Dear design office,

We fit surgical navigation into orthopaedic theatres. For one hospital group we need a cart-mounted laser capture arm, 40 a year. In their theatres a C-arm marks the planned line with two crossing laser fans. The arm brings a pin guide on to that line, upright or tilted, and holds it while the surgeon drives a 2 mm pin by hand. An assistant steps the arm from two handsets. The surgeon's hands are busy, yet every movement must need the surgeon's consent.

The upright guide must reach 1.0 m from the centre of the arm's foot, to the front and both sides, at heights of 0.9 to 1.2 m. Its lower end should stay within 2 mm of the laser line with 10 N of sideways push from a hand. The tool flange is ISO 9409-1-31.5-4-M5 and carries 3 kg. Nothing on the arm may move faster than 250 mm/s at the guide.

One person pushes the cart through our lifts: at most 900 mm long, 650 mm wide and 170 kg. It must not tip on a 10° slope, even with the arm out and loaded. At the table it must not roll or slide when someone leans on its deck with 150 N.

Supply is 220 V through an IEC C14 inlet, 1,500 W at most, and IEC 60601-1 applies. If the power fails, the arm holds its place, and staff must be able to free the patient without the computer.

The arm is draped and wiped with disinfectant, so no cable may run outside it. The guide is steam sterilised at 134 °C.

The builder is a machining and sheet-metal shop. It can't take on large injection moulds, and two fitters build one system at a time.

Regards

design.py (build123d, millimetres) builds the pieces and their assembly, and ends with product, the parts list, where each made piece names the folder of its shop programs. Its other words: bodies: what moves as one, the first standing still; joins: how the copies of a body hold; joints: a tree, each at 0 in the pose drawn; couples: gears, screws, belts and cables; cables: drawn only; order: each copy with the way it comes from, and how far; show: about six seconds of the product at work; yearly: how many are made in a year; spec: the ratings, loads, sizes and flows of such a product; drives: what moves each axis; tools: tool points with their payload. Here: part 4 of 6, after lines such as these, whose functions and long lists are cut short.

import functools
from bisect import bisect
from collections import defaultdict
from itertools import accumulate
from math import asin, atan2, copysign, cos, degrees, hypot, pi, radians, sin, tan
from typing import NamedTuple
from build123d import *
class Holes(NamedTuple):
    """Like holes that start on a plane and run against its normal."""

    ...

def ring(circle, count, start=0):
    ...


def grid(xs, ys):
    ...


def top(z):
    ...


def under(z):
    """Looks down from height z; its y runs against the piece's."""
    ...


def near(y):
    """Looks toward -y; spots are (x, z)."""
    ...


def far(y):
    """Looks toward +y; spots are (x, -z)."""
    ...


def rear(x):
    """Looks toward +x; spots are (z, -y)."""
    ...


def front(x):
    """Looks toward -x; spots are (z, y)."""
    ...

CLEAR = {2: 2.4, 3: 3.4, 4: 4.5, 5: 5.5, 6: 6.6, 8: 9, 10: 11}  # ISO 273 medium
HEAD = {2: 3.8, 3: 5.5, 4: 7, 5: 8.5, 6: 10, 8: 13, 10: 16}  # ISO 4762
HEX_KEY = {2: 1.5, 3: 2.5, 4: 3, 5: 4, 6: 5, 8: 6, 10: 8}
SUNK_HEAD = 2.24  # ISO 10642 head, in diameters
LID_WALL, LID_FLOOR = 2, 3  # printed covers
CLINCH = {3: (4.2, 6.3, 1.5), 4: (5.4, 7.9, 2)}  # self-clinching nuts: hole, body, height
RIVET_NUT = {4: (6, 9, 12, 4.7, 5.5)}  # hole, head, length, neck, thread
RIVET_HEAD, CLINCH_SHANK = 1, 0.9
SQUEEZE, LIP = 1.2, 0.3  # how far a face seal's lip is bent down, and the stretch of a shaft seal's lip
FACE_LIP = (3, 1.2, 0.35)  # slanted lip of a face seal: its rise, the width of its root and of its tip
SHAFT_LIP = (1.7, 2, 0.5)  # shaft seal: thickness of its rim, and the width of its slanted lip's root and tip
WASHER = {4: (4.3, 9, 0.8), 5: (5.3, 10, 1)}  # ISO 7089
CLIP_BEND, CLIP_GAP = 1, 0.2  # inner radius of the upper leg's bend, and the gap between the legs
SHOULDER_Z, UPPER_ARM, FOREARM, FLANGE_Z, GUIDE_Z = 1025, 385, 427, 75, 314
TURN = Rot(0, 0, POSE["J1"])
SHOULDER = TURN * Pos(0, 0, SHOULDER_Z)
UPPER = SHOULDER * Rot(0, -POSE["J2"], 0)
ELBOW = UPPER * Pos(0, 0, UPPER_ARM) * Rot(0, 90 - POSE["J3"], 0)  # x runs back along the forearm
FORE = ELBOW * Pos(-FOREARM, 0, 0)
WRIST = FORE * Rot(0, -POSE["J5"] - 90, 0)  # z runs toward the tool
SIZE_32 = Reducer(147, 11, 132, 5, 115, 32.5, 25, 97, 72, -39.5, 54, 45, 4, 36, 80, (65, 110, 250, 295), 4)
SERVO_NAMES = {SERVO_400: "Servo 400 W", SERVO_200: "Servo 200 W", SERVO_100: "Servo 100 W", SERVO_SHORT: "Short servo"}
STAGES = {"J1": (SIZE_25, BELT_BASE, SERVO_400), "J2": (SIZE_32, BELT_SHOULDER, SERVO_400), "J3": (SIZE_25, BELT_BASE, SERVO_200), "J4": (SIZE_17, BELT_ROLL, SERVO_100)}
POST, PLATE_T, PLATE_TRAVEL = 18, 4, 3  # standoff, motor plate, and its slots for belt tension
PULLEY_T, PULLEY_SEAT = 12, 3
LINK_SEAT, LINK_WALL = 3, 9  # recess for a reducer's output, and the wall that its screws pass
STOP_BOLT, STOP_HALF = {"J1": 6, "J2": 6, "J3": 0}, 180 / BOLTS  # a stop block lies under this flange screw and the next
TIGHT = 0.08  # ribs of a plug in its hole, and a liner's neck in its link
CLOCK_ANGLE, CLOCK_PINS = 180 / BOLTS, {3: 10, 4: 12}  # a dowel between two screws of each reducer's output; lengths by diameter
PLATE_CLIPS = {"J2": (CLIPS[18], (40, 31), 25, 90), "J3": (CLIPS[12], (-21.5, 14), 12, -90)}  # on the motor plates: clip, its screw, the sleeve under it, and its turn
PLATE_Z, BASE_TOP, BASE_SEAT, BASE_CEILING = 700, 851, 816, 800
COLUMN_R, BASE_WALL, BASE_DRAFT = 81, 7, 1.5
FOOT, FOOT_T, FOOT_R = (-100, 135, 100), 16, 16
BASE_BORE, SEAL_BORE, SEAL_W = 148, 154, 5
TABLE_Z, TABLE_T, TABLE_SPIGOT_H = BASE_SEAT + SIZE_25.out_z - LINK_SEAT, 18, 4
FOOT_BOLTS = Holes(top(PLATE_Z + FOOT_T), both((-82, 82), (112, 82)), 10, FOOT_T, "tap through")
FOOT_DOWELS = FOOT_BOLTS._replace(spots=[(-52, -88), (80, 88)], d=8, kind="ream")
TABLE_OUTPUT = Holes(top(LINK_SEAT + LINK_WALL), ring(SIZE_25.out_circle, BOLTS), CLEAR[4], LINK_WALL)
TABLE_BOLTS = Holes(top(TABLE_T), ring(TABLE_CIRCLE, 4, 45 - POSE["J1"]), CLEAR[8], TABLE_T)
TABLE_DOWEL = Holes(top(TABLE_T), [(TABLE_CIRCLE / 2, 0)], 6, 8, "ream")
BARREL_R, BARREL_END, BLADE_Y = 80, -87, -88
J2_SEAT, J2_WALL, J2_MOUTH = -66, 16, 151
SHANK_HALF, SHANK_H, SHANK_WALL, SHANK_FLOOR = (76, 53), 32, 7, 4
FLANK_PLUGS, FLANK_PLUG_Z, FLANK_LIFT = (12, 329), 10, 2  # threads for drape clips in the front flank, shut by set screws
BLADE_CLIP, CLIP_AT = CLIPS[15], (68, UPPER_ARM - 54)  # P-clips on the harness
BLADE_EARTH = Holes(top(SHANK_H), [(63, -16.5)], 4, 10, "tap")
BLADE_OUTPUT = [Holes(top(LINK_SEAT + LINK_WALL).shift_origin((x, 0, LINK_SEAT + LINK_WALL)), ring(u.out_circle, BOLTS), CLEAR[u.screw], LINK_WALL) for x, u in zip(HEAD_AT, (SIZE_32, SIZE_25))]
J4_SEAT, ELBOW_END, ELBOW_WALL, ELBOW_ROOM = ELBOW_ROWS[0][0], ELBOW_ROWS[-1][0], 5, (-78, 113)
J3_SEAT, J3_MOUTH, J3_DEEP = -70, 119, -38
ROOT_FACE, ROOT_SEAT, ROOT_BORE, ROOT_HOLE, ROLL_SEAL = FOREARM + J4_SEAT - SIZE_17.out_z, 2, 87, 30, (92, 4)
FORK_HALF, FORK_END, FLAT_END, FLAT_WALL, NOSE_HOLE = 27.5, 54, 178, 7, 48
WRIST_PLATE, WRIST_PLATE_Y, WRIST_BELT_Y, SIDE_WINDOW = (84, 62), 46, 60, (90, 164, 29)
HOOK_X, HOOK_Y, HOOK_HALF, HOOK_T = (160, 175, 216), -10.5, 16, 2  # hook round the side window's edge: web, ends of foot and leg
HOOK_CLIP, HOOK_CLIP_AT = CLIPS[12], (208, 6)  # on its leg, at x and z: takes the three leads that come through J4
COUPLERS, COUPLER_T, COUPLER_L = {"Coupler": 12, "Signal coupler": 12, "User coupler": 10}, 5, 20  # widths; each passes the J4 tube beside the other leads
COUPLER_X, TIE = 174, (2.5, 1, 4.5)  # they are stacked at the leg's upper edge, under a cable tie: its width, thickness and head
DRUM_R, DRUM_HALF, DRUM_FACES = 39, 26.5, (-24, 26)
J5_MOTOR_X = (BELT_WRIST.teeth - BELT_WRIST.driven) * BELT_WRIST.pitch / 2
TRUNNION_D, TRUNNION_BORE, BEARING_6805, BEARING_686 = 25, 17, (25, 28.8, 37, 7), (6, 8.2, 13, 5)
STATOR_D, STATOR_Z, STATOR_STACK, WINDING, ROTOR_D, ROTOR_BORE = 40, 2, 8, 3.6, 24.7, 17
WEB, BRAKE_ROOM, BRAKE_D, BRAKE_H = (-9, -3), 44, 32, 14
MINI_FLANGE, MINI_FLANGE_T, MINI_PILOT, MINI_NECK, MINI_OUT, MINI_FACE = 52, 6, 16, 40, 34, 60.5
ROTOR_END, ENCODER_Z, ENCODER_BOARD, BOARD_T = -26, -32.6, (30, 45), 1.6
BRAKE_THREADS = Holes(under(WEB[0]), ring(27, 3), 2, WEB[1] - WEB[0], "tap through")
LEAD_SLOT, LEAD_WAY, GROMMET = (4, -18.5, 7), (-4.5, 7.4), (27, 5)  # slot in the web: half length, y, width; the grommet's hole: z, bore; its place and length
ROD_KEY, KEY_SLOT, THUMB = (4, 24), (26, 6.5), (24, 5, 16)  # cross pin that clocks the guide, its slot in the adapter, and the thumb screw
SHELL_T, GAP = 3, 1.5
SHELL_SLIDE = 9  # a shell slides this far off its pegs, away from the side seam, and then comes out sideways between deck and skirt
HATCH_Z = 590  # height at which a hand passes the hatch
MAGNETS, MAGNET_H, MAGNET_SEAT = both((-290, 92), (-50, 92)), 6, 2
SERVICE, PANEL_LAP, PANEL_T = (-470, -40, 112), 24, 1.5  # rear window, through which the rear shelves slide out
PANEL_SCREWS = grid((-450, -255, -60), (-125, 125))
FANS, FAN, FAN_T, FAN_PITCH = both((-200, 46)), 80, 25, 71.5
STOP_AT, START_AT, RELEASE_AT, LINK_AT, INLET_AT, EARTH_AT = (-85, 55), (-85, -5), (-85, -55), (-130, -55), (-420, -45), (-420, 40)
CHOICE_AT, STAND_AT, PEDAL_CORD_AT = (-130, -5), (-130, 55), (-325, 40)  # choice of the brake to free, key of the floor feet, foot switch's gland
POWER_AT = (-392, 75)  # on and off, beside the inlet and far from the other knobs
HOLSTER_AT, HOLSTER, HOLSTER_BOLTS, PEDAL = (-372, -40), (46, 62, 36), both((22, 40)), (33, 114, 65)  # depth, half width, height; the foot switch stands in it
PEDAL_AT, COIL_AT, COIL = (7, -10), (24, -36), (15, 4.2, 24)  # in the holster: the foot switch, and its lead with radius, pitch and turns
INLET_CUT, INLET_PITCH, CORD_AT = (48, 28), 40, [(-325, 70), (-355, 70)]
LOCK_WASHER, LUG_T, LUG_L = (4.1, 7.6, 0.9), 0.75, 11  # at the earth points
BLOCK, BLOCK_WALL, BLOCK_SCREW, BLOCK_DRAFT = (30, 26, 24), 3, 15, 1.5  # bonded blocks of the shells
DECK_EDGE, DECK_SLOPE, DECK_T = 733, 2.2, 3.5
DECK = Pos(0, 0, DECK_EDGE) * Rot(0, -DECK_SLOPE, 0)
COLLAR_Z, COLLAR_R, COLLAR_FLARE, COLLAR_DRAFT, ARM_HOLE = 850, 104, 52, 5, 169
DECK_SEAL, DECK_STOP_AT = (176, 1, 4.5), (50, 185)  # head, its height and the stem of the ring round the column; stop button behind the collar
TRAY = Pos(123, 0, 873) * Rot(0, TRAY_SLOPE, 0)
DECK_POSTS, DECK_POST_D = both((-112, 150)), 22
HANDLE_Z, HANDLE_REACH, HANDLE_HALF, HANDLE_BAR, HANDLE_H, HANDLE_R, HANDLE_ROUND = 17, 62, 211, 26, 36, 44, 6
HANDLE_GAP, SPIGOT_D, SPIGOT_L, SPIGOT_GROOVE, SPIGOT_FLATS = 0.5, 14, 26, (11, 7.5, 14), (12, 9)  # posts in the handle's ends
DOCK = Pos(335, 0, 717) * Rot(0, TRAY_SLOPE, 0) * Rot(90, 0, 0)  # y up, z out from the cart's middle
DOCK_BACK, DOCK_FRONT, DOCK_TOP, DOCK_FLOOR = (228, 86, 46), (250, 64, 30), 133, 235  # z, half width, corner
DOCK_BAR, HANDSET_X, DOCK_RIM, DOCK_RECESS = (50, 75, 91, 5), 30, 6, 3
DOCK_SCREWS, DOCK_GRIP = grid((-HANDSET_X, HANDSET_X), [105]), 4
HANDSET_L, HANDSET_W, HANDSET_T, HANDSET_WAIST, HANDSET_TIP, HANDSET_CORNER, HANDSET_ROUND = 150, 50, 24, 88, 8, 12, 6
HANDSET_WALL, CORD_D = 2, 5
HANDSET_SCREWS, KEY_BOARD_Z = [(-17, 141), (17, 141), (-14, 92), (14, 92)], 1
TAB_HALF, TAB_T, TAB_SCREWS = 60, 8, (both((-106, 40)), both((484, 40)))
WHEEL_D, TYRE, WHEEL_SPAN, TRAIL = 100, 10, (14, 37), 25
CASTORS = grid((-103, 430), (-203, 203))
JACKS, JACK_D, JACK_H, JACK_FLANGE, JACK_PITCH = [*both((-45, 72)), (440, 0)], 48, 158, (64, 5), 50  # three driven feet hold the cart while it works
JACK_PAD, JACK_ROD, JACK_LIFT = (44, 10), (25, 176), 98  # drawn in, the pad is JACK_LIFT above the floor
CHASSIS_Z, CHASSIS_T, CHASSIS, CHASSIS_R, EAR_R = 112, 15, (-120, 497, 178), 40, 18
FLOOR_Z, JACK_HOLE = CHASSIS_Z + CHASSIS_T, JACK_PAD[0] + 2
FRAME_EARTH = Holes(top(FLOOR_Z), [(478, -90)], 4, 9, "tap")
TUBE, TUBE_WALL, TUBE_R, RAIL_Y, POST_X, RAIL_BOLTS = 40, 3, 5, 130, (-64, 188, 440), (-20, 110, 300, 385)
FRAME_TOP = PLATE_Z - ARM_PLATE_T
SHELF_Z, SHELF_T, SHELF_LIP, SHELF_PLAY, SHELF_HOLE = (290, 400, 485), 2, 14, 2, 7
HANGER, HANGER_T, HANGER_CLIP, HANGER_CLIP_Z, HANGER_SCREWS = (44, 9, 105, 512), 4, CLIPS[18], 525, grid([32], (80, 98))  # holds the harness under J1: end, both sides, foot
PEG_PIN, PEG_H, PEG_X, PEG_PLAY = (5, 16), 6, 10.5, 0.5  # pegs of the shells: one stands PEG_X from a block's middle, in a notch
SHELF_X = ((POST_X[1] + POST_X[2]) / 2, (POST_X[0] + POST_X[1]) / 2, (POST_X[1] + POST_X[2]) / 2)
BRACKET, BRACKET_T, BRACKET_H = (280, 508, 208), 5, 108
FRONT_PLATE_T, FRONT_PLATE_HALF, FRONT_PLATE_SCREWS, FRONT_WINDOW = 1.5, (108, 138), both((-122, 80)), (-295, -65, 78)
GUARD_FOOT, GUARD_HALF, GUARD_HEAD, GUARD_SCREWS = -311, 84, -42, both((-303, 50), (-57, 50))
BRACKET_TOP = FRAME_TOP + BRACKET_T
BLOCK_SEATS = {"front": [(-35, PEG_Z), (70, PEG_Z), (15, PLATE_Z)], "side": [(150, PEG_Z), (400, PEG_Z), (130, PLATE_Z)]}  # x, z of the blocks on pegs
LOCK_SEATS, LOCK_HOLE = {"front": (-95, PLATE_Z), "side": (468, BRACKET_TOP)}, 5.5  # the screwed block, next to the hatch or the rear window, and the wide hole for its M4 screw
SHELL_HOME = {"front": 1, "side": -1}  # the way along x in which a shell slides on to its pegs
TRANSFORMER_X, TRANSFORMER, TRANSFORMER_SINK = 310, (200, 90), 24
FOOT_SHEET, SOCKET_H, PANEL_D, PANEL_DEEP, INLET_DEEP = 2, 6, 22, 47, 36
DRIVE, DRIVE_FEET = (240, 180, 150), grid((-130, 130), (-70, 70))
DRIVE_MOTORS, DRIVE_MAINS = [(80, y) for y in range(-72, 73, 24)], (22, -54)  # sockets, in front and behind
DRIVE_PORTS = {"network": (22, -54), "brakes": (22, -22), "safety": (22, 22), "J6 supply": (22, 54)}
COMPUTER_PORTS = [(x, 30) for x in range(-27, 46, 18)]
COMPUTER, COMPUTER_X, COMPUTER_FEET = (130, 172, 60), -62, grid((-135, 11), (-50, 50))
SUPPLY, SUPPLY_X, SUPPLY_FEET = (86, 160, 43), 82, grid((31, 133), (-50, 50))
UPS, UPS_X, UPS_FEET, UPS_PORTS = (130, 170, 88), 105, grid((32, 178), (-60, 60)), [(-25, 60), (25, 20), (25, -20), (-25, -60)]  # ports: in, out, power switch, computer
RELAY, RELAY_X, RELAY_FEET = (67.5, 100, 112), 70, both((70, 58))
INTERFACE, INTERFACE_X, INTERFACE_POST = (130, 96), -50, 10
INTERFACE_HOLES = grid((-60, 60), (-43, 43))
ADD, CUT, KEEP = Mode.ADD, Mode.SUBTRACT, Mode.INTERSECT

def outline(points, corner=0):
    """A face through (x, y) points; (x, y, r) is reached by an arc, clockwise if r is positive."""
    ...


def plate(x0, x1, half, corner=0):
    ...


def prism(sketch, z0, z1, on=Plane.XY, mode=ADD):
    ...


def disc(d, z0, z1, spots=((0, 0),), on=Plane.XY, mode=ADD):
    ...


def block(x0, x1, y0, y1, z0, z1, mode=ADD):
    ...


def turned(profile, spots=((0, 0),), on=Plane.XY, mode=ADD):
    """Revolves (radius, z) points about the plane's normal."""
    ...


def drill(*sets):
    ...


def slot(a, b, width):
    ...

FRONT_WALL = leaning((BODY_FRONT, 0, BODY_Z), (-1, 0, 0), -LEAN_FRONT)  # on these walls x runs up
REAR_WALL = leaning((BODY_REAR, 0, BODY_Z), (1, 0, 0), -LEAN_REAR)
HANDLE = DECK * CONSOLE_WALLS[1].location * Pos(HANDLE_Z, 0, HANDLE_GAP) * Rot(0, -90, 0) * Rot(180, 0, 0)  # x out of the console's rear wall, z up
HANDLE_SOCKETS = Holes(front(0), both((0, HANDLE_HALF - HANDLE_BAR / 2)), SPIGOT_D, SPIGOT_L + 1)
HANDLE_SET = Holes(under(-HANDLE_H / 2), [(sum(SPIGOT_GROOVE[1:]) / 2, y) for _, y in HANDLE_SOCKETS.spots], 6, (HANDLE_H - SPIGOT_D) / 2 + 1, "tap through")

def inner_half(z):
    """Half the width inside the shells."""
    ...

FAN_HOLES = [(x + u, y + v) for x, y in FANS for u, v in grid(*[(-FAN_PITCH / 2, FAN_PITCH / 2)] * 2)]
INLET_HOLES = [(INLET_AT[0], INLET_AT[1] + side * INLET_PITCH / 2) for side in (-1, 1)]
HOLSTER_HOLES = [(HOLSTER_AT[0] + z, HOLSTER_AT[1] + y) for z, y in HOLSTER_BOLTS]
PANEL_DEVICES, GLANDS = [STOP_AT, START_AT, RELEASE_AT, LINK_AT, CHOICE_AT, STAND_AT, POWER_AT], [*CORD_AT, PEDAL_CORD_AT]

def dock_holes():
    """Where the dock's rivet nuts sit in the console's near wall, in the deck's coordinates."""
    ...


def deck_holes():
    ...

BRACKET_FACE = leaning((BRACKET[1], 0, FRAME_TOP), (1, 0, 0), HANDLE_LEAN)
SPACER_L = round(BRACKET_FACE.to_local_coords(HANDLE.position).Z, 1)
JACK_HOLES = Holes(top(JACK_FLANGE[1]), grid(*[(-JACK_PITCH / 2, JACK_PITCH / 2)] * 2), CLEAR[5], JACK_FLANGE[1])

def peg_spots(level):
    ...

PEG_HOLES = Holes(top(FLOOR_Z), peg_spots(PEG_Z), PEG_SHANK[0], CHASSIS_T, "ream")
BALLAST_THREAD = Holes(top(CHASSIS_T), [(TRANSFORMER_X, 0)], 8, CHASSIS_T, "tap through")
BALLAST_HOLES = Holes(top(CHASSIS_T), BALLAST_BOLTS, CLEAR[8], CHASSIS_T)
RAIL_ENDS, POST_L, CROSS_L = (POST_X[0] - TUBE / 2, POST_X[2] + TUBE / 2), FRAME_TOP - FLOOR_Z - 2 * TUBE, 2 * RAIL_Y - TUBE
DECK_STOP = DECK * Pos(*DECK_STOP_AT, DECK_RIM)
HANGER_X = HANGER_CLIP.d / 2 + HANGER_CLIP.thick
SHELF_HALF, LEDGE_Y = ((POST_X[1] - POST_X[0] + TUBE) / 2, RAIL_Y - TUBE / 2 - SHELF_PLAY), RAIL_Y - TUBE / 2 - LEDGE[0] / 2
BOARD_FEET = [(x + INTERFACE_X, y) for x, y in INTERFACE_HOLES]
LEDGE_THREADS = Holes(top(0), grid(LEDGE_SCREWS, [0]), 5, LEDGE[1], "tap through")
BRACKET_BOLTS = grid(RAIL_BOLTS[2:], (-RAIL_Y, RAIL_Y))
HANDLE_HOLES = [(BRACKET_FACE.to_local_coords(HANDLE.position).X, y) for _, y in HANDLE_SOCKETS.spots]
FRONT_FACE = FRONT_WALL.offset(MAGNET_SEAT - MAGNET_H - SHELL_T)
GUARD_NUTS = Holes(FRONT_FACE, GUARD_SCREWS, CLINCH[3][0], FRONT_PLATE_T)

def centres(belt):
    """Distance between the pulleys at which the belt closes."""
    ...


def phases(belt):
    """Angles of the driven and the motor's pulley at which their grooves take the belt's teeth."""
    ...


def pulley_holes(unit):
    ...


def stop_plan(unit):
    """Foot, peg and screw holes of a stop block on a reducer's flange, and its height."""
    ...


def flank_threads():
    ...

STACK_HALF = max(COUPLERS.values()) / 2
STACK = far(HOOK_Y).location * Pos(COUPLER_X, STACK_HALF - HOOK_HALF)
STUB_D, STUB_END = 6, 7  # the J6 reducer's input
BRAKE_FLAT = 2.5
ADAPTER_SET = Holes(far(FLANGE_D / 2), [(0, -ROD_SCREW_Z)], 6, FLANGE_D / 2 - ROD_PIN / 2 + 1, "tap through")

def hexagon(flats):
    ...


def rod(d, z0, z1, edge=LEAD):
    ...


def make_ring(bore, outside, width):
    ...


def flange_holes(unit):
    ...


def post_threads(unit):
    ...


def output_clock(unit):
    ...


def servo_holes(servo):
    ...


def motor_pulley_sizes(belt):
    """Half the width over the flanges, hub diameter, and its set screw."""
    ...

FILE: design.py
def make_mini_input():
    with BuildPart() as part:
        rod(STUB_D, STUB_END, MINI_FACE - 16, 0.3)
        block(BRAKE_FLAT, STUB_D, -STUB_D, STUB_D, STUB_END, MINI_PILOT - 1, CUT)
    return part.part


def make_stator():
    with BuildPart() as part:
        disc(STATOR_D - 0.04, STATOR_Z, STATOR_Z + STATOR_STACK)
        rod(STATOR_D - 3, STATOR_Z - WINDING, STATOR_Z + STATOR_STACK + WINDING, 1)
        disc(ROTOR_D + 0.8, -10, 20, mode=CUT)
    return part.part


BRAKE_HOLES = Holes(under(WEB[0] - BRAKE_H), BRAKE_THREADS.spots, CLEAR[2], BRAKE_H, sink=(4.2, 2))


def make_brake_body():
    with BuildPart() as part:
        rod(BRAKE_D, WEB[0] - BRAKE_H, WEB[0])
        disc(11, WEB[0] - BRAKE_H, WEB[0], mode=CUT)
        disc(20.4, WEB[0] - 4.2, WEB[0] - 1.8, mode=CUT)
        drill(BRAKE_HOLES)
    return part.part


def make_brake_disc():
    with BuildPart() as part:
        disc(20, WEB[0] - 4, WEB[0] - 2)
        disc(10, WEB[0] - 9, WEB[0] - 2)
        disc(STUB_D + 0.06, WEB[0] - 9, WEB[0], mode=CUT)
        block(BRAKE_FLAT + 0.03, 4, -2, 2, WEB[0] - 9, WEB[0] - 2)  # flat of the bore
    return part.part


@functools.cache
def make_standoff(d, length):
    """Male-female, hexagonal; the stud points down."""
    with BuildPart() as part:
        prism(hexagon(HEAD[d]), 0, length)
        disc(d, -2 * d, 0)
        disc(d, length - 2 * d, length, mode=CUT)
    return part.part


@functools.cache
def make_p_clip(clip):
    r, bend = (clip.d + clip.thick) / 2, CLIP_BEND + clip.thick / 2  # to the middle of the band
    centre, upper = r + clip.thick / 2, 1.5 * clip.thick + CLIP_GAP
    fall = degrees(asin((centre - upper - bend) / (r + bend)))
    root = (r + bend) * cos(radians(fall))
    with BuildPart() as part:
        with BuildLine(Plane.XZ) as path:
            Line((clip.end, clip.thick / 2), (0, clip.thick / 2))
            CenterArc((0, centre), r, -90, -270 - fall)
            CenterArc((root, upper + bend), bend, 180 - fall, 90 + fall)
            Line((root, upper), (clip.end, upper))
        with BuildSketch(Plane(origin=(clip.end, 0, clip.thick / 2), x_dir=(0, 1, 0), z_dir=(-1, 0, 0))):
            Rectangle(clip.width, clip.thick)
        sweep(path=path.line)
        disc(WASHER[clip.screw][0], 0, 2 * upper, [(clip.reach, 0)], mode=CUT)
        fillet(part.edges().filter_by(Axis.Z).group_by(Axis.X)[-1], 0.4 * clip.width)  # the legs' rounded ends
    return part.part


def make_wrist_grommet():
    """Slit to go round the leads, which it grips in the trunnion. Drawn free."""
    with BuildPart() as part:
        rod(TRUNNION_BORE + LIP, 0, GROMMET[1])
        disc(LEAD_WAY[1], 0, GROMMET[1], [(0, LEAD_WAY[0])], mode=CUT)
    return part.part


def make_coupler(width):
    """Flat keyed plug and socket, mated; the leads run along x."""
    with BuildPart() as part:
        prism(plate(0, COUPLER_T, width / 2, 0.5), -COUPLER_L / 2, COUPLER_L / 4, rear(0))
        prism(plate(0.5, COUPLER_T - 0.5, width / 2 - 0.5, 0.5), 0, COUPLER_L / 2, rear(0))
    return part.part


def make_cable_tie():
    """Drawn tight round the couplers and the hook's leg, whose face is z = 0."""
    (width, thick, head), high = TIE, len(COUPLERS) * COUPLER_T
    with BuildPart() as part:
        prism(plate(-HOOK_T - thick, high + thick, STACK_HALF + thick, thick), -width / 2, width / 2, rear(0))
        prism(plate(-HOOK_T, high, STACK_HALF), -width, width, rear(0), CUT)
        prism(plate(-head / 2, head / 2, head / 2, 0.5), high, high + head - thick)
    return part.part


def make_deck_seal():
    """Shuts the gap between the deck's collar and the base. Drawn free."""
    (head, high, stem), bore, rim = DECK_SEAL, COLUMN_R - LIP, ARM_HOLE / 2 + LIP
    with BuildPart() as part:
        turned([(bore, -stem), (rim, -stem), (rim, 0), (head / 2, 0), (rim, high), (bore, high)])
    return part.part


@functools.cache
def make_lip_seal(bore, outside, width):
    """Drawn free: its rubber rim is larger than its seat, and its lip smaller than the shaft."""
    r, R = bore / 2 - LIP, (outside + LIP) / 2
    rim, root, tip = SHAFT_LIP
    with BuildPart() as part:
        turned([(R, 0), (R, width), (R - rim, width), (R - rim, root), (r + tip, width - tip), (r, width - 2 * tip), (R - rim, 0)])
    return part.part


def make_face_seal(unit, mouth):
    """Stands on the reducer's flange, and its lip runs on the upper arm. Drawn free."""
    r, R, high = unit.flange / 2 - 1.2, (mouth + LIP) / 2, unit.out_z - LINK_SEAT - unit.flange_t + SQUEEZE
    rise, root, tip = FACE_LIP
    with BuildPart() as part:
        turned([(r, 0), (R, 0), (R, high - rise), (r + root, high - rise), (R, high - tip), (R - tip, high), (r, high - rise)])
    return part.part


def make_inner_ring(bore, land, outside, width):
    return make_ring(bore, land, width)


def make_outer_ring(bore, land, outside, width):
    return make_ring(land + 0.5, outside, width)


# ---- Bought electrics

def feet(spots, x):
    return Holes(top(FOOT_SHEET), [(u - x, v) for u, v in spots], CLEAR[4], FOOT_SHEET)


def cased(size, holes, vents=0):
    """An appliance on a foot sheet, with vent slots across its top."""
    (length, width, height), xs, ys = size, *zip(*holes.spots)
    with BuildPart() as part:
        prism(plate(-length / 2, length / 2, width / 2, 2), 0, height)
        prism(plate(min(xs) - 6, max(xs) + 6, max(ys) + 6, 2), 0, FOOT_SHEET)
        for k in range(vents):
            x = (k - (vents - 1) / 2) * (length - 20) / vents
            block(x - 2, x + 2, -width / 2, width / 2, height - 8, height, CUT)
        drill(holes)
    return part.part


def make_drive():
    with BuildPart() as part:
        add(cased(DRIVE, feet(DRIVE_FEET, 0), 16))
        disc(16, DRIVE[0] / 2, DRIVE[0] / 2 + SOCKET_H, [*DRIVE_MOTORS, *DRIVE_PORTS.values()], front(0))
        disc(14, DRIVE[0] / 2, DRIVE[0] / 2 + SOCKET_H, [DRIVE_MAINS], rear(0))
    return part.part


def make_computer():
    with BuildPart() as part:
        add(cased(COMPUTER, feet(COMPUTER_FEET, COMPUTER_X), 10))
        disc(12, COMPUTER[1] / 2, COMPUTER[1] / 2 + SOCKET_H, COMPUTER_PORTS, near(0))
    return part.part


def make_supply():
    with BuildPart() as part:
        add(cased(SUPPLY, feet(SUPPLY_FEET, SUPPLY_X)))
        block(-34, 34, SUPPLY[1] / 2 - 14, SUPPLY[1] / 2, SUPPLY[2] - 16, SUPPLY[2], CUT)  # screw terminals
    return part.part


def make_backup():
    with BuildPart() as part:
        add(cased(UPS, feet(UPS_FEET, UPS_X)))
        disc(14, UPS[2], UPS[2] + SOCKET_H, UPS_PORTS)
    return part.part


def make_safety_relay():
    with BuildPart() as part:
        add(cased(RELAY, feet(RELAY_FEET, RELAY_X)))
        for side in (-1, 1):  # screw terminals
            prism(Pos(0, side * RELAY[1] / 2) * plate(-RELAY[0], RELAY[0], 14), RELAY[2] - 22, RELAY[2], mode=CUT)
    return part.part


def make_transformer():
    d, height = TRANSFORMER
    with BuildPart() as part:
        disc(d, 0, height)
        fillet(part.edges().filter_by(GeomType.CIRCLE), 18)
        block(-25, 25, 25, 80, height - 10, height + 14)  # terminals and inrush limiter
        drill(Holes(top(height), [(0, 0)], CLEAR[8], height, sink=(30, TRANSFORMER_SINK)))
    return part.part


@functools.cache
def make_fan():
    with BuildPart() as part:
        prism(plate(-FAN / 2, FAN / 2, FAN / 2, 4), 0, FAN_T)
        disc(FAN - 3.6, 0, FAN_T, mode=CUT)
        disc(CLEAR[4], 0, FAN_T, grid(*[(-FAN_PITCH / 2, FAN_PITCH / 2)] * 2), mode=CUT)
        disc(35, 0, FAN_T - 1)
        for x, y in ring(FAN - 2, 4, 45):
            prism(slot((0, 0), (x, y), 3), 0, 3)
        for k in range(7):
            add(Rot(0, 0, 360 * k / 7) * Pos(16, 0, 14) * Rot(40, 0, 0) * Solid.make_box(19, 20, 1.2, Plane((0, -10, 0))))
    return part.part


def panel_body(collar, depth):
    """A 22 mm panel device; z = 0 lies on the panel's face."""
    rod(29.5, 0, collar, 1)
    disc(PANEL_D, -13, 0)
    block(-7.5, 7.5, -7.5, 7.5, -depth, -13)


def make_stop_body():
    with BuildPart() as part:
        panel_body(11, PANEL_DEEP)
        disc(16.2, 2, 11, mode=CUT)
    return part.part


def make_stop_head():
    with BuildPart() as part:
        turned([(0, 7), (8, 7), (8, 20), (20, 20), (20, 28), (0, 35, -32)])
    return part.part


@functools.cache
def make_key_switch():
    with BuildPart() as part:
        panel_body(11, PANEL_DEEP)
        rod(18, 10, 16, 1)
        block(-4, 4, -1, 1, 8, 16, CUT)
    return part.part


@functools.cache
def make_selector():
    with BuildPart() as part:
        panel_body(11, PANEL_DEEP)
        prism(slot((-9, 0), (9, 0), 7), 11, 25)
    return part.part


def make_foot_switch():
    """The tread looks toward +x."""
    thick, length, width = PEDAL
    with BuildPart() as part:
        prism(outline([(0, -length / 2), (thick - 9, -length / 2), (thick, length / 2), (0, length / 2)], [1, 5, 5, 1]), 0, width)
    return part.part


def make_network_socket():
    with BuildPart() as part:
        panel_body(5, PANEL_DEEP - 15)
        block(-4.2, 4.2, -6, 6, -9, 5, CUT)
    return part.part


def make_inlet():
    """IEC 60320 C14 with switch, fuse and filter."""
    half, wide = INLET_CUT[0] / 2 - 0.3, INLET_CUT[1] / 2 - 0.3
    rim = [(-half - 2, wide + 2), (0, INLET_PITCH / 2 + 6), (half + 2, wide + 2)]
    with BuildPart() as part:
        prism(plate(-half, half, wide, 2), -INLET_DEEP, 0)
        prism(outline([(x, -y) for x, y in rim] + rim[::-1], 3), 0, 3)
        prism(outline([(-21.5, -12), (-10, -12), (-5, -7), (-5, 7), (-10, 12), (-21.5, 12)], 1), -14, 3, mode=CUT)
        for x, y in ((-15.5, -7), (-15.5, 7), (-11.5, 0)):
            block(x - 2, x + 2, y - 1, y + 1, -14, 0)
        prism(plate(8, 20, 9, 1), 3, 7)  # rocker
        disc(CLEAR[3], 0, 3, [(0, -INLET_PITCH / 2), (0, INLET_PITCH / 2)], mode=CUT)
    return part.part


@functools.cache
def make_gland():
    with BuildPart() as part:
        disc(12, -8, 6)
        prism(hexagon(15), 0, 3.5)
        turned([(0, 5.5), (8.3, 5.5), (8.3, 16), (5.5, 21, -6), (0, 21)])
        disc(CORD_D + 0.2, -8, 21, mode=CUT)
    return part.part


def make_start_button():
    with BuildPart() as part:
        panel_body(11, PANEL_DEEP)
        rod(21, 10, 13, 1)
    return part.part


def make_user_socket():
    """M12 socket under its screw cap."""
    with BuildPart() as part:
        disc(12, -12, 0)
        prism(hexagon(14), 0, 3)
        disc(11, 3, 6)
        rod(16, 6, 14, 1.5)
    return part.part


def make_port_plug():
    """DIN 908 M12 x 1.5."""
    with BuildPart() as part:
        disc(12, -6, 0)
        rod(17, 0, 3)
        prism(hexagon(6), -2, 3, mode=CUT)
    return part.part


def make_hole_plug():
    """Shuts the hole through which the forearm's root is screwed."""
    r = (NOSE_HOLE + TIGHT) / 2
    with BuildPart() as part:
        turned([(0, -1.5), (r + 1, -1.5), (r + 2, 0), (r, 0), (r, 7), (r - 0.8, 8), (r - 1.5, 8), (r - 1.5, 0), (0, 0)])
    return part.part


@functools.cache
def make_tube_plug():
    """For a square tube, whose end lies on z = 0."""
    square = lambda inset: plate(inset - TUBE / 2, TUBE / 2 - inset, TUBE / 2 - inset, max(TUBE_R - inset, 0.5))
    with BuildPart() as part:
        prism(square(0), 0, 5)
        fillet(part.edges().group_by(Axis.Z)[-1], 2)
        prism(square(TUBE_WALL + 1.2), -13, 0)
        for z in (-3, -6, -9, -12):  # ribs
            prism(square(TUBE_WALL - TIGHT / 2), z, z + 0.9)
        prism(square(TUBE_WALL + 2.8), -13, 0, mode=CUT)
    return part.part


@functools.cache
def make_earth_lug():
    """Crimp ring terminal; its barrel lies along x."""
    with BuildPart() as part:
        disc(8, 0, LUG_T)
        block(0, 7, -1.4, 1.4, 0, LUG_T)
        disc(3.3, 6.2, LUG_L, [(1.65, 0)], rear(0))
        disc(4.3, 0, LUG_T, mode=CUT)
    return part.part


def make_breather():
    with BuildPart() as part:
        disc(12, -8, 0)
        prism(hexagon(17), 0, 4)
        rod(15, 3, 14, 1.5)
    return part.part


# ---- Fasteners

def socket_screw(d, length, head, key):
    """head: (radius, z) points from the shank to the axis."""
    edge = 0.12 * d
    with BuildPart() as part:
        turned([(0, -length), (d / 2 - edge, -length), (d / 2, edge - length), *head])
        prism(hexagon(key), head[-1][1] - 0.45 * d, head[-1][1], mode=CUT)
    return part.part


@functools.cache
def make_cap_screw(d, length):
    r = HEAD[d] / 2
    return socket_screw(d, length, [(d / 2, 0), (r, 0), (r, 0.9 * d), (0.9 * r, d), (0, d)], HEX_KEY[d])


@functools.cache
def make_button_screw(d, length):
    return socket_screw(d, length, [(d / 2, 0), (0.95 * d, 0), (0.95 * d, 0.08 * d), (0.42 * d, 0.55 * d, -1.1 * d), (0, 0.55 * d)], (d + 1) / 2)


@functools.cache
def make_sunk_screw(d, length):
    return socket_screw(d, length, [(d / 2, (1 - SUNK_HEAD) * d / 2), (SUNK_HEAD * d / 2, 0), (0, 0)], 2 * d / 3)


@functools.cache
def make_set_screw(d, length):
    return socket_screw(d, length, [(d / 2, 0), (0, 0)], d / 2)


def make_thumb_screw():
    head, high, length = THUMB
    with BuildPart() as part:
        rod(ADAPTER_SET.d, -length, 1, 0.7)
        rod(head, 0, high)
    return part.part


@functools.cache
def make_tapping_screw(d, length):
    with BuildPart() as part:
        turned([(0, -length), (0.1 * d, -length), (d / 2, 0.8 * d - length), (d / 2, 0), (0.95 * d, 0), (0.95 * d, 0.48 * d), (0.63 * d, 0.83 * d), (0, 0.83 * d)])
        for turn in (0, 90):
            prism(Rot(0, 0, turn) * plate(-0.45 * d, 0.45 * d, 0.1 * d), 0.4 * d, d, mode=CUT)
    return part.part


@functools.cache
def make_dowel(d, length):
    with BuildPart() as part:
        rod(d, 0, length)
    return part.part


@functools.cache
def make_nut(d, flats, height):
    with BuildPart() as part:
        prism(hexagon(flats), 0, height)
        disc(d, 0, height, mode=CUT)
    return part.part


@functools.cache
def make_rivet_nut(d):
    hole, head, length, neck, tapped_length = RIVET_NUT[d]
    with BuildPart() as part:
        turned([(neck / 2, RIVET_HEAD), (head / 2, RIVET_HEAD), (head / 2, 0), (hole / 2, 0), (hole / 2, -length), (d / 2, -length), (d / 2, tapped_length - length), (neck / 2, tapped_length - length)])
    return part.part


@functools.cache
def make_clinch_nut(d):
    hole, body, height = CLINCH[d]
    with BuildPart() as part:
        turned([(d / 2, -CLINCH_SHANK), (hole / 2, -CLINCH_SHANK), (hole / 2, 0), (body / 2, 0), (body / 2, height), (d / 2, height)])
    return part.part


def make_insert():
    with BuildPart() as part:
        turned([(2.5, 0), (3, 0), (3, -8), (2.5, -8)])
    return part.part


def make_magnet(d, height):
    with BuildPart() as part:
        rod(d, 0, height, 0.2)
    return part.part


# ---- Where each copy stands, on which body, and the order of assembly

PLACES, BODIES, JOINS = defaultdict(list), defaultdict(list), []
WORLD, UP, DOWN, FLIP = Location(), (0, 0, 1), (0, 0, -1), Rot(180, 0, 0)
BLADE = UPPER * Location(Plane((0, BLADE_Y, 0), (0, 0, 1), (0, -1, 0)))
SEATS = {"J1": Pos(0, 0, BASE_SEAT), "J2": SHOULDER * Location(Plane((0, J2_SEAT, 0), (0, 0, -1), (0, -1, 0))),
         "J3": ELBOW * near(J3_SEAT).location, "J4": ELBOW * Location(Plane((J4_SEAT, 0, 0), (0, 0, -1), (-1, 0, 0)))}
LINK_FACES = {"J1": TURN * Pos(0, 0, TABLE_Z + LINK_SEAT), "J2": BLADE * Pos(0, 0, LINK_SEAT), "J3": BLADE * Pos(UPPER_ARM, 0, LINK_SEAT), "J4": FORE * front(ROOT_FACE).location}
CHEEK = FORE * near(-FORK_HALF).location
FLAT = WRIST * far(DRUM_HALF).location
WRIST_BELT = FORE * far(WRIST_BELT_Y).location
WRIST_MOTOR = FORE * far(WRIST_PLATE_Y).location * Pos(J5_MOTOR_X, 0) * Rot(0, 0, 180)
PANEL = REAR_WALL.offset(RIVET_HEAD).location
PANEL_FACE = PANEL * Pos(0, 0, PANEL_T)
LUGS = [PANEL * Pos(*EARTH_AT, -LOCK_WASHER[2] - k * LUG_T) * FLIP * Rot(0, 0, turn) for k, turn in enumerate((90, 180))]
FRAME_LUGS = [Pos(*FRAME_EARTH.spots[0], FLOOR_Z + LOCK_WASHER[2] + k * LUG_T) * Rot(0, 0, turn) for k, turn in enumerate((90, -90))]
BLADE_LUG = BLADE * Pos(*BLADE_EARTH.spots[0], SHANK_H + LOCK_WASHER[2]) * Rot(0, 0, 170)
SHELVES = [Pos(x, 0, z) for x, z in zip(SHELF_X, SHELF_Z)]
BACKUP = Pos(UPS_X, 0, FLOOR_Z + CHASSIS_T)
BOARD = SHELVES[0] * Pos(INTERFACE_X, 0, INTERFACE_POST)

HANDSETS = [DOCK * Pos(x, 0, DOCK_FLOOR + HANDSET_T / 2) for x in (-HANDSET_X, HANDSET_X)]
PEDAL_TRAY = PANEL_FACE * rear(HOLSTER_AT[0]).location * Pos(0, -HOLSTER_AT[1])
HANGER_LOOP = front(HANGER_X).location * Pos(HANGER_CLIP_Z, 0) * Rot(0, 0, 90)
HOOK = FORE * far(HOOK_Y).location
HOOK_LOOP = HOOK * Pos(HOOK_CLIP_AT[0], -HOOK_CLIP_AT[1]) * Rot(0, 0, 90)
JUNCTION = FORE * STACK


def point(frame, x=0, y=0, z=0):
    return [round(v, 3) for v in (frame * Pos(x, y, z)).position]


def toward(frame, way=UP):
    return [round(v, 6) for v in (frame * Pos(way)).position - frame.position]


def spread(frame, holes, lift=0):
    """Places on the seats of a set of holes."""
    return [frame * holes.on.location * Pos(x, y, lift - (holes.sink[1] if holes.sink else 0)) for x, y in holes.spots]


def copies(name, body, *places):
    first = len(PLACES[name]) + 1
    PLACES[name] += places
    BODIES[body] += (names := [f"{name}-{first + k}" for k in range(len(places))])
    return names


def step(names, frame=WORLD, way=UP, travel=60):
    return {"put": names, "from": toward(frame, way), "travel": travel}


def put(name, body, *places, way=UP, travel=60, join=None):
    """Copies that come along `way` of the first one's own axes. join: (copy, how)."""
    names = copies(name, body, *places)
    JOINS.extend([name, *join] for name in names if join)
    return step(names, places[0], way, travel)


def screws(name, body, frame, holes, lift=0):
    return put(name, body, *spread(frame, holes, lift), travel=float(name.split("x")[-1]) + 2)


def in_rails(name, holes):
    """Screws that seat inside the rails. They come from the cart's sides, through the wide holes in each rail's other wall."""
    rows = {side: [place for place in spread(WORLD, holes) if place.position.Y * side > 0] for side in (-1, 1)}
    return [{"put": copies(name, "cart", *row), "path": [toward(row[0], (0, 0, TUBE + 25)), [0, side * 200, 0]]} for side, row in rows.items()]


def led_in(name, body, place, *legs):
    """A piece in a closed room; the legs lead from its seat to the outside."""
    return {"put": copies(name, body, place), "path": [[round(v, 3) for v in leg] for leg in legs]}


def clinched(d, frame, spots, thickness, sheet, body="cart"):
    """Self-clinching nuts behind a sheet whose face is the frame's plane."""
    return put(f"Clinch nut M{d}", body, *(frame * Pos(x, y, -thickness) * FLIP for x, y in spots), travel=10, join=(last(sheet), "press"))


def clip_name(clip):
    return "P-clip" if clip is BLADE_CLIP else f"P-clip {clip.d}"


def clip_screw(clip, body, place, length):
    """Washer and screw that draw a P-clip shut."""
    legs = place * Pos(clip.reach, 0, 2 * clip.thick + CLIP_GAP)
    return [put(f"Washer M{clip.screw}", body, legs), put(f"Cap screw M{clip.screw}x{length}", body, legs * Pos(0, 0, WASHER[clip.screw][2]), travel=length + 2)]


def clipped(clip, body, place, length):
    return [put(clip_name(clip), body, place), *clip_screw(clip, body, place, length)]


def clock_pin(body, face, hole, output):
    """Is pressed into a reducer's output, and stands out by half its length."""
    length = CLOCK_PINS[hole.d]
    return put(f"Dowel {hole.d}x{length}", body, face * Pos(*hole.spots[0], -length / 2), travel=length, join=(last(output), "press"))


def earth_point(body, lugs):
    """Lugs on a toothed washer, under a screw of their own."""
    return [put("Lock washer", body, lugs[0] * Pos(0, 0, -LOCK_WASHER[2])), *(put("Earth lug", body, lug) for lug in lugs), put("Cap screw M4x10", body, lugs[-1] * Pos(0, 0, LUG_T), travel=12)]


def by_hatch(name, body, place, way=-1):
    """An upright screw that is brought in through the hatch, or through the rear window if way is 1."""
    x, y, z = place.position
    return led_in(name, body, place, (0, 0, HATCH_Z - z), (0, -y, 0), (way * 400, 0, 0))


def last(name):
    return f"{name}-{len(PLACES[name])}"


def group(name, steps, frame=WORLD, way=UP, travel=100, path=None):
    move = {"path": [toward(frame, leg) for leg in path]} if path else {"from": toward(frame, way), "travel": travel}
    return [{"group": name, "steps": steps}, {"put": ["@" + name], **move}]


def castor(k, x, y):
    stem = Pos(x, y)
    hubs = [stem * Location(Plane((TRAIL, 0, WHEEL_D / 2), (1, 0, 0), (0, side, 0))) for side in (-1, 1)]
    parts = copies("Castor stem", "cart", stem) + copies("Castor fork", f"castor {k}", stem) + copies("Castor wheels", f"wheel {k}", hubs[0]) + copies("Castor tyre", f"wheel {k}", *hubs)
    return step(parts, way=DOWN, travel=30)


def floor_foot(k, x, y):
    place = Pos(x, y, FLOOR_Z)
    return [step(copies("Floor foot body", "cart", place) + copies("Floor foot ram", f"foot {k}", Pos(x, y, JACK_LIFT))), screws("Cap screw M5x16", "cart", place, JACK_HOLES)]


def ledge(x, side, z):
    return Pos(x, side * LEDGE_Y, z - SHELF_T) * Rot(0, 0, 180 * (z == SHELF_Z[-1]))


def welded_frame():
    low, high, sides = FLOOR_Z + TUBE / 2, FRAME_TOP - TUBE / 2, (-1, 1)
    rails = copies("Rail", "cart", *(Pos(0, s * RAIL_Y, low) for s in sides), *(Pos(0, s * RAIL_Y, high) * FLIP for s in sides))
    steps = [step(rails[:2])]
    for s, under_rail, over_rail in zip(sides, rails, rails[2:]):
        steps.append(put("Post", "cart", *(Location(Plane((x, s * RAIL_Y, FLOOR_Z + TUBE), UP, (0, -s, 0))) for x in POST_X), way=(1, 0, 0), join=(under_rail, "weld")))
        JOINS.extend([post, over_rail, "weld"] for post in steps[-1]["put"])
    for x, z in zip(SHELF_X, SHELF_Z):
        for k, s in enumerate(sides):
            first = k * len(POST_X) + bisect(POST_X, x)
            steps.append(step(copies("Ledge", "cart", ledge(x, s, z)), way=(0, -s, 0), travel=30))
            JOINS.extend([last("Ledge"), f"Post-{n}", "weld"] for n in (first, first + 1))
    cross = copies("Cross rail", "cart", *(Location(Plane((x, -CROSS_L / 2, high), (0, 1, 0), DOWN)) for x in POST_X[1:]))
    JOINS.extend([piece, rail, "weld"] for piece in cross for rail in rails[2:])
    steps += [step(rails[2:]), step(cross)]
    for rail, place in zip(rails, PLACES["Rail"]):
        steps += [put("Tube plug", "cart", place * end.location, join=(rail, "press")) for end in (front(RAIL_ENDS[0]), rear(RAIL_ENDS[1]))]
    return [*group("frame", steps), *in_rails("Cap screw M8x16", Holes(top(FLOOR_Z + TUBE_WALL), grid(RAIL_BOLTS, (-RAIL_Y, RAIL_Y)), 8, 0))]


def appliance(name, shelf, x, holes):
    return [clinched(4, shelf, holes, SHELF_T, "Shelf"), put(name, "cart", shelf * Pos(x, 0)), screws("Cap screw M4x6", "cart", shelf, feet(holes, 0))]


def shelf(place, fittings):
    steps, (x, _, z) = [put("Shelf", "cart", place), *fittings(place)], place.position
    steps = group(last("Shelf").replace("-", " "), steps, way=(1 if x > POST_X[1] else -1, 0, 0), travel=340)
    for side in (-1, 1):
        seats, way_in = spread(ledge(x, side, z), LEDGE_THREADS, SHELF_T), [[0, 0, 30], [0, side * 160, 0]]
        steps += [{"put": copies(name, "cart", *(at * Pos(0, 0, lift) for at in seats)), "path": way_in} for name, lift in (("Washer M5", 0), ("Cap screw M5x12", WASHER[5][2]))]
    return steps


def safety_shelf(place):
    return [*appliance("Safety relay", place, RELAY_X, RELAY_FEET), clinched(3, place, BOARD_FEET, SHELF_T, "Shelf"), put("Standoff M3x10", "cart", *(place * Pos(x, y) for x, y in BOARD_FEET)),
            put("Interface board", "cart", BOARD), screws("Cap screw M3x6", "cart", BOARD, Holes(top(BOARD_T), INTERFACE_HOLES, 3, 0))]


def cart_frame():
    tabs = Holes(top(FLOOR_Z + TAB_T), TAB_SCREWS[1], 5, 0)
    tube_roof = under(FRAME_TOP - TUBE_WALL)
    plate_steps = [put("Arm plate", "cart", WORLD), put("Harness hanger", "cart", WORLD, way=DOWN),
                   put("Cap screw M5x16", "cart", *(Pos(x, y, FRAME_TOP - HANGER_T) * FLIP for x, y in HANGER_SCREWS), travel=70),
                   put("Dowel 8x24", "cart", *spread(WORLD, FOOT_DOWELS, -FOOT_T - 12), join=("Arm plate-1", "press")),
                   put("Dowel 5x16", "cart", *(Pos(x, y, PLATE_Z + PEG_H - PEG_PIN[1]) for x, y in peg_spots(PLATE_Z)), join=("Arm plate-1", "press"))]
    return [
        put("Chassis", "cart", WORLD), *(castor(k, x, y) for k, (x, y) in enumerate(CASTORS, 1)),
        *(s for k, (x, y) in enumerate(JACKS, 1) for s in floor_foot(k, x, y)),
        put("Ballast", "cart", Pos(0, 0, FLOOR_Z)), screws("Cap screw M8x30", "cart", Pos(0, 0, FLOOR_Z), BALLAST_HOLES),
        put("Transformer", "cart", Pos(TRANSFORMER_X, 0, FLOOR_Z + CHASSIS_T)), screws("Cap screw M8x80", "cart", Pos(0, 0, FLOOR_Z), BALLAST_THREAD, TRANSFORMER[1] - TRANSFORMER_SINK),
        *welded_frame(), *earth_point("cart", FRAME_LUGS), put("Shell peg", "cart", *spread(WORLD, PEG_HOLES), join=("Chassis-1", "press")),
        *group("skirt", [put("Skirt", "cart", WORLD), *(put(name, "cart", WORLD, way=DOWN, join=("Skirt-1", "glue")) for name in ("Front skirt tab", "Rear skirt tab"))], travel=620),
        screws("Cap screw M5x20", "cart", WORLD, tabs),
        *shelf(SHELVES[0], safety_shelf),
        *shelf(SHELVES[1], lambda place: appliance("Computer", place, COMPUTER_X, COMPUTER_FEET) + appliance("Power supply", place, SUPPLY_X, SUPPLY_FEET)),
        *shelf(SHELVES[2], lambda place: appliance("Servo drive", place, 0, DRIVE_FEET)),
        *group("arm plate", plate_steps), *in_rails("Cap screw M8x20", Holes(tube_roof, grid(RAIL_BOLTS[:2], (-RAIL_Y, RAIL_Y)), 8, 0)),
        *group("bracket", [put("Handle bracket", "cart", WORLD),
                           put("Weld nut", "cart", *(BRACKET_FACE.location * Pos(x, y, -BRACKET_T) * FLIP for x, y in HANDLE_HOLES), join=("Handle bracket-1", "weld"))]),
        *in_rails("Cap screw M8x16", Holes(tube_roof, BRACKET_BOLTS, 8, 0)),
        put("Nut M8", "cart", *(Pos(x, y, BRACKET_TOP) for x, y in BRACKET_BOLTS)),
        *group("front plate", [put("Front plate", "cart", WORLD), clinched(3, FRONT_FACE.location, GUARD_SCREWS, FRONT_PLATE_T, "Front plate")], path=[(0, 0, 30), (-120, 0, 0)]),
        screws("Cap screw M5x20", "cart", WORLD, tabs._replace(spots=TAB_SCREWS[0]), FRONT_PLATE_T),
        screws("Cap screw M5x12", "cart", WORLD, Holes(top(PLATE_Z + FRONT_PLATE_T), FRONT_PLATE_SCREWS, 5, 0)),
    ]


def backup_unit():
    """Comes in from the far side, between two posts and over the pegs, as it does when its battery is changed."""
    return [led_in("Backup unit", "cart", BACKUP, (0, 0, 15), (-24, 0, 0), (0, 0, 60), (0, 400, 0)),
            *(led_in("Cap screw M4x8", "cart", at, (0, 0, 110), (-30, 0, 0), (0, 400, 0)) for at in spread(BACKUP, feet(UPS_FEET, UPS_X)))]


def cabinet_shell(end, side):
    """Goes on and comes off with arm, deck and skirt in place. It stands on three pegs, and one screw from below keeps it home."""
    name, (lock_x, lock_z) = f"{'Near' if side < 0 else 'Far'} {end} shell", LOCK_SEATS[end]
    blocks = [Pos(x, side * inner_half(z), z) * Rot(0, 0, 90 - 90 * side) for x, z in (*BLOCK_SEATS[end], (lock_x, lock_z + RIVET_HEAD))]
    nut = blocks[-1] * Pos(0, -BLOCK_SCREW) * FLIP
    steps = [put(name, "cart", WORLD), put("Shell block", "cart", *blocks, way=(0, -1, 0), join=(name + "-1", "glue")), put("Rivet nut M4", "cart", nut, travel=15, join=(last("Shell block"), "crimp"))]
    if end == "side":
        steps.append(put("Rivet nut M4", "cart", *(REAR_WALL.location * Pos(x, y) for x, y in PANEL_SCREWS if y * side < 0), travel=15, join=(name + "-1", "crimp")))
    under_nut, way = Pos(lock_x, nut.position.Y, FRAME_TOP) * FLIP, -SHELL_HOME[end]
    return [*group(name.lower(), steps, path=[(way * SHELL_SLIDE, 0, 0), (0, side * 300, 0)]), by_hatch("Washer M4", "cart", under_nut, way),
            by_hatch("Cap screw M4x35" if end == "front" else "Cap screw M4x20", "cart", under_nut * Pos(0, 0, WASHER[4][2]), way)]


def dock():
    """Hangs over the near side shell, and is screwed from outside, behind the handsets."""
    return [put("Dock", "cart", DOCK), screws("Button screw M4x16", "cart", DECK, dock_holes(), DOCK_GRIP)]


def stop_button(k, place):
    return step(copies("Stop button body", "cart", place) + copies("Stop button head", f"stop button {k}", place), place)


def deck_unit():
    """Goes over the base on the bench, before the shoulder."""
    posts = [Pos(x, y, PLATE_Z) for x, y in DECK_POSTS]
    tray_screws = [place * FLIP for place in spread(DECK, deck_holes()[0], -DECK_T)]
    steps = [put("Deck", "cart", DECK), put("Deck post", "cart", *posts, way=DOWN, join=("Deck-1", "glue")), put("Insert M5", "cart", *(p * FLIP for p in posts)),
             put("Tray", "cart", TRAY), put("Tapping screw 3.5x13", "cart", *tray_screws), put("Rivet nut M4", "cart", *spread(DECK, dock_holes()), travel=15, join=("Deck-1", "crimp")),
             *(put(name, "cart", DECK, way=DOWN, join=("Deck-1", "glue")) for name in ("Near corner filler", "Far corner filler")),
             stop_button(1, DECK_STOP), put("Panel nut", "cart", DECK_STOP * Pos(0, 0, -DECK_T) * FLIP),
             put("Handle sleeve", "cart", *spread(HANDLE, HANDLE_SOCKETS), way=DOWN, join=("Deck-1", "press"))]
    JOINS.extend([f"Insert M5-{k}", f"Deck post-{k}", "press"] for k in (1, 2))  # set hot, so that the plastic flows into their knurls
    return [*group("deck", steps, travel=180), put("Deck seal", "cart", Pos(0, 0, COLLAR_Z), join=("Deck-1", "press"))]


def arm_on_cart(steps):
    """The arm is built and tried on the bench, and comes down on the arm plate's dowels with the deck."""
    return [*group("arm", steps, travel=160), *(by_hatch("Cap screw M10x35", "cart", Pos(x, y, FRAME_TOP) * FLIP) for x, y in FOOT_BOLTS.spots),
            *(by_hatch("Cap screw M5x30", "cart", Pos(x, y, FRAME_TOP) * FLIP) for x, y in DECK_POSTS), *clipped(HANGER_CLIP, "cart", HANGER_LOOP, 12),
            put("Handle spacer", "cart", *(at * FLIP for at in spread(HANDLE, HANDLE_SOCKETS, SPACER_L)), travel=90), put("Handle", "cart", HANDLE, way=(1, 0, 0)),
            screws("Set screw M6x12", "cart", HANDLE, HANDLE_SET, SPIGOT_GROOVE[0] / 2 + 12 - HANDLE_H / 2)]


def rear_unit():
    behind = lambda spots, z=0: [PANEL * Pos(x, y, z) * FLIP for x, y in spots]
    before = lambda spots, z=0: [PANEL_FACE * Pos(x, y, z) for x, y in spots]
    steps = [put("Rear panel", "cart", PANEL), put("Fan", "cart", *behind(FANS)), put("Button screw M4x30", "cart", *before(FAN_HOLES)), put("Nut M4", "cart", *behind(FAN_HOLES, -FAN_T)),
             stop_button(2, *before([STOP_AT])), put("Start button", "cart", *before([START_AT])), put("Key switch", "cart", *before([RELEASE_AT])),
             put("Network socket", "cart", *before([LINK_AT])), put("Brake selector", "cart", *before([CHOICE_AT])), put("Feet switch", "cart", *before([STAND_AT])),
             put("Power switch", "cart", *before([POWER_AT])), put("Panel nut", "cart", *behind(PANEL_DEVICES)),
             put("Holster", "cart", PEDAL_TRAY, way=(1, 0, 0)), put("Cap screw M4x8", "cart", *behind(HOLSTER_HOLES)),
             {"put": copies("Nut M4", "cart", *before(HOLSTER_HOLES, PANEL_T)), "path": [toward(PANEL, (0, 0, 12)), toward(PEDAL_TRAY, (0, 0, 80))]},
             put("Mains inlet", "cart", *before([INLET_AT])), put("Cap screw M3x8", "cart", *before(INLET_HOLES, 3)), put("Nut M3", "cart", *behind(INLET_HOLES)),
             put("Earth stud", "cart", *before([EARTH_AT])), put("Lock washer", "cart", *behind([EARTH_AT])), *(put("Earth lug", "cart", lug) for lug in LUGS),
             put("Nut M4", "cart", LUGS[1] * Pos(0, 0, LUG_T)),
             put("Cord gland", "cart", *before(GLANDS)), put("Gland nut", "cart", *behind(GLANDS))]
    return [*group("rear panel", steps, PANEL), put("Button screw M4x16", "cart", *before(PANEL_SCREWS)),
            put("Foot switch", "cart", PEDAL_TRAY * Pos(*PEDAL_AT, PANEL_T + PEDAL[1] / 2) * Rot(-90, 0, 0), way=(0, -1, 0), join=("Holster-1", "rests"))]


def hatch_unit():
    place = FRONT_WALL.offset(-SHELL_T).location
    steps = [put("Hatch", "cart", place), put("Hatch magnet", "cart", *(place * Pos(x, y, MAGNET_SEAT - MAGNET_H) for x, y in MAGNETS), way=DOWN, join=("Hatch-1", "glue"))]
    JOINS.extend([magnet, "Front plate-1", "magnet"] for magnet in steps[-1]["put"])
    return [put("Guard", "cart", FRONT_FACE.location), screws("Button screw M3x6", "cart", WORLD, GUARD_NUTS, FRONT_PLATE_T), *group("hatch", steps, place)]


def handset(k, place):
    steps = [put("Handset front", "cart", place), put("Keymat", "cart", place * Pos(0, 0, KEY_BOARD_Z + BOARD_T), way=DOWN), put("Handset board", "cart", place * Pos(0, 0, KEY_BOARD_Z), way=DOWN),
             put("Handset back", "cart", place, way=DOWN, join=("Dock-1", "rests")), put("Tapping screw 2.2x9.5", "cart", *(place * Pos(x, y, KEY_BOARD_Z - 1.6) * FLIP for x, y in HANDSET_SCREWS))]
    return group(f"handset {k}", steps, place, (0, 1, 0), 140)


def reducer(joint, body, output_body, size, pulley):
    """A hollow reducer with its pulley and standoffs, screwed into its seat."""
    (unit, belt, _), place = STAGES[joint], SEATS[joint]
    spin = place * Rot(0, 0, phases(belt)[0])
    parts = (copies(f"Reducer {size} housing", body, place) + copies(f"Reducer {size} output", output_body, LINK_FACES[joint] * Pos(0, 0, -unit.out_z))
             + copies(f"Reducer {size} input", f"{joint} input", spin))
    steps = [step(parts, place), put(pulley, f"{joint} input", spin * Pos(0, 0, unit.in_z), way=DOWN),
             screws(f"Cap screw M{unit.in_screw}x14", f"{joint} input", spin * Pos(0, 0, unit.in_z), pulley_holes(unit)),
             put(f"Standoff M{unit.post_screw}x{POST}", body, *spread(place, post_threads(unit))),
             clock_pin(output_body, LINK_FACES[joint], output_clock(unit), f"Reducer {size} output")]
    bolts = spread(place, flange_holes(unit))
    stop = []
    if joint in STOP_BOLT:
        at = place * Rot(0, 0, (2 * STOP_BOLT[joint] + 1) * STOP_HALF) * Pos(0, 0, unit.flange_t)
        del bolts[STOP_BOLT[joint] : STOP_BOLT[joint] + 2]
        stop = [put(f"{'Large' if unit is SIZE_32 else 'Small'} stop block", body, at), screws(f"Cap screw M{unit.screw}x{5 * unit.screw}", body, at, stop_plan(unit)[2])]
    return [*group(f"{joint} reducer", steps, place), put(f"Cap screw M{unit.screw}x{4 * unit.screw}", body, *bolts, travel=25), *stop]


def motor_unit(joint, body, servo, belt, plate_name, plate_place, motor, pulley_place):
    """A servo on its plate, with its pulley."""
    name, spin = SERVO_NAMES[servo], f"{joint} motor"
    shaft = Location(Plane(motor.position, Plane(pulley_place).x_dir, Plane(motor).z_dir))
    screw = motor_pulley_sizes(belt)[2]
    return [step(copies(f"{name} case", body, motor) + copies(f"{name} shaft", spin, shaft), motor), put(plate_name, body, plate_place),
            screws(f"Cap screw M{servo.screw}x12", body, motor, servo_holes(servo)),
            step(copies(f"Motor pulley {belt.pitch}M", spin, pulley_place), motor),
            screws(f"Set screw M{screw.d}x{screw.d + 1}", spin, pulley_place, screw, servo.shaft / 2 + screw.d + 1 - screw.on.origin.Y)]


def motor_face(joint):
    unit, belt, _ = STAGES[joint]
    return SEATS[joint] * Pos(centres(belt), 0, -unit.depth - POST - PLATE_T)


def belt_stage(joint, body, plate_name, belt_name, path):
    """The harness runs through the belt's loop: a new belt is passed over its unplugged ends."""
    (unit, belt, servo), place = STAGES[joint], SEATS[joint]
    plate_place, track = place * Pos(0, 0, -unit.depth - POST - PLATE_T), place * Pos(0, 0, unit.in_z - PULLEY_SEAT)
    steps = motor_unit(joint, body, servo, belt, plate_name, plate_place, motor_face(joint), track * Pos(centres(belt), 0) * Rot(0, 0, phases(belt)[1]))
    name, seats = f"Cap screw M{unit.post_screw}x{2 * unit.post_screw + 2}", spread(plate_place, post_threads(unit)._replace(on=under(0)))
    return [*group(f"{joint} motor", steps, place, path=path), {"put": copies(belt_name, body, track), "in_place": "threaded"}, put(name, body, *seats, travel=190)]  # looped over both pulleys with the motor slid in


def plate_loop(joint):
    """Place of the clip that stands on a motor plate."""
    clip, (x, y), sleeve, turn = PLATE_CLIPS[joint]
    return motor_face(joint) * Pos(x - centres(STAGES[joint][1]), y, -sleeve) * FLIP * Rot(0, 0, turn) * Pos(-clip.reach, 0)


def plate_clip(joint, body, length, path):
    (clip, _, sleeve, _), place = PLATE_CLIPS[joint], plate_loop(joint)
    return [put(f"Spacer sleeve M{clip.screw}", body, place * Pos(clip.reach, 0, -sleeve), travel=130),
            {"put": copies(clip_name(clip), body, place), "path": [toward(place, leg) for leg in path]}, *clip_screw(clip, body, place, length)]


def liner(name, body, joint, link):
    return put(name, body, LINK_FACES[joint], way=DOWN, join=(link + "-1", "press"))


def lid_on(name, body, frame, holes):
    return [put(name, body, frame * holes.on.location), screws("Cap screw M3x8", body, frame, holes, LID_FLOOR)]


def arm_base():
    table = TURN * Pos(0, 0, TABLE_Z)
    return [put("Base", "cart", WORLD), *reducer("J1", "cart", "shoulder", 25, "Base pulley"), *belt_stage("J1", "cart", "Base motor plate", "Base belt", [(0, 0, -130)]),
            put("Base seal", "cart", Pos(0, 0, BASE_TOP - SEAL_W), join=("Base-1", "press")),
            *group("turntable", [put("Turntable", "shoulder", table), liner("Cable tube", "shoulder", "J1", "Turntable")]), screws("Cap screw M4x16", "shoulder", table, TABLE_OUTPUT),
            put("Dowel 6x16", "shoulder", *spread(table, TABLE_DOWEL, 0.5 - TABLE_DOWEL.depth), join=("Turntable-1", "press"))]


def arm_shoulder():
    bolts = [place * FLIP for place in spread(TURN * Pos(0, 0, TABLE_Z), TABLE_BOLTS, -TABLE_T)]
    blade = [put("Upper arm", "upper arm", BLADE), *(liner("Cable tube", "upper arm", joint, "Upper arm") for joint in ("J2", "J3")),
             screws("Set screw M5x6", "upper arm", BLADE, flank_threads(), -FLANK_LIFT)]
    return [put("Shoulder", "shoulder", SHOULDER), put("Cap screw M8x35", "shoulder", *bolts, travel=200),
            *reducer("J2", "shoulder", "upper arm", 32, "Shoulder pulley"), *belt_stage("J2", "shoulder", "Shoulder motor plate", "Shoulder belt", [(0, 0, -150)]),
            *plate_clip("J2", "shoulder", 35, [(22, 0, 0), (0, 0, 110)]), put("Shoulder seal", "shoulder", SEATS["J2"] * Pos(0, 0, SIZE_32.flange_t), join=("Shoulder-1", "press")),
            *group("upper arm", blade, BLADE), screws("Cap screw M5x16", "upper arm", BLADE, BLADE_OUTPUT[0]),
            *earth_point("upper arm", [BLADE_LUG])]
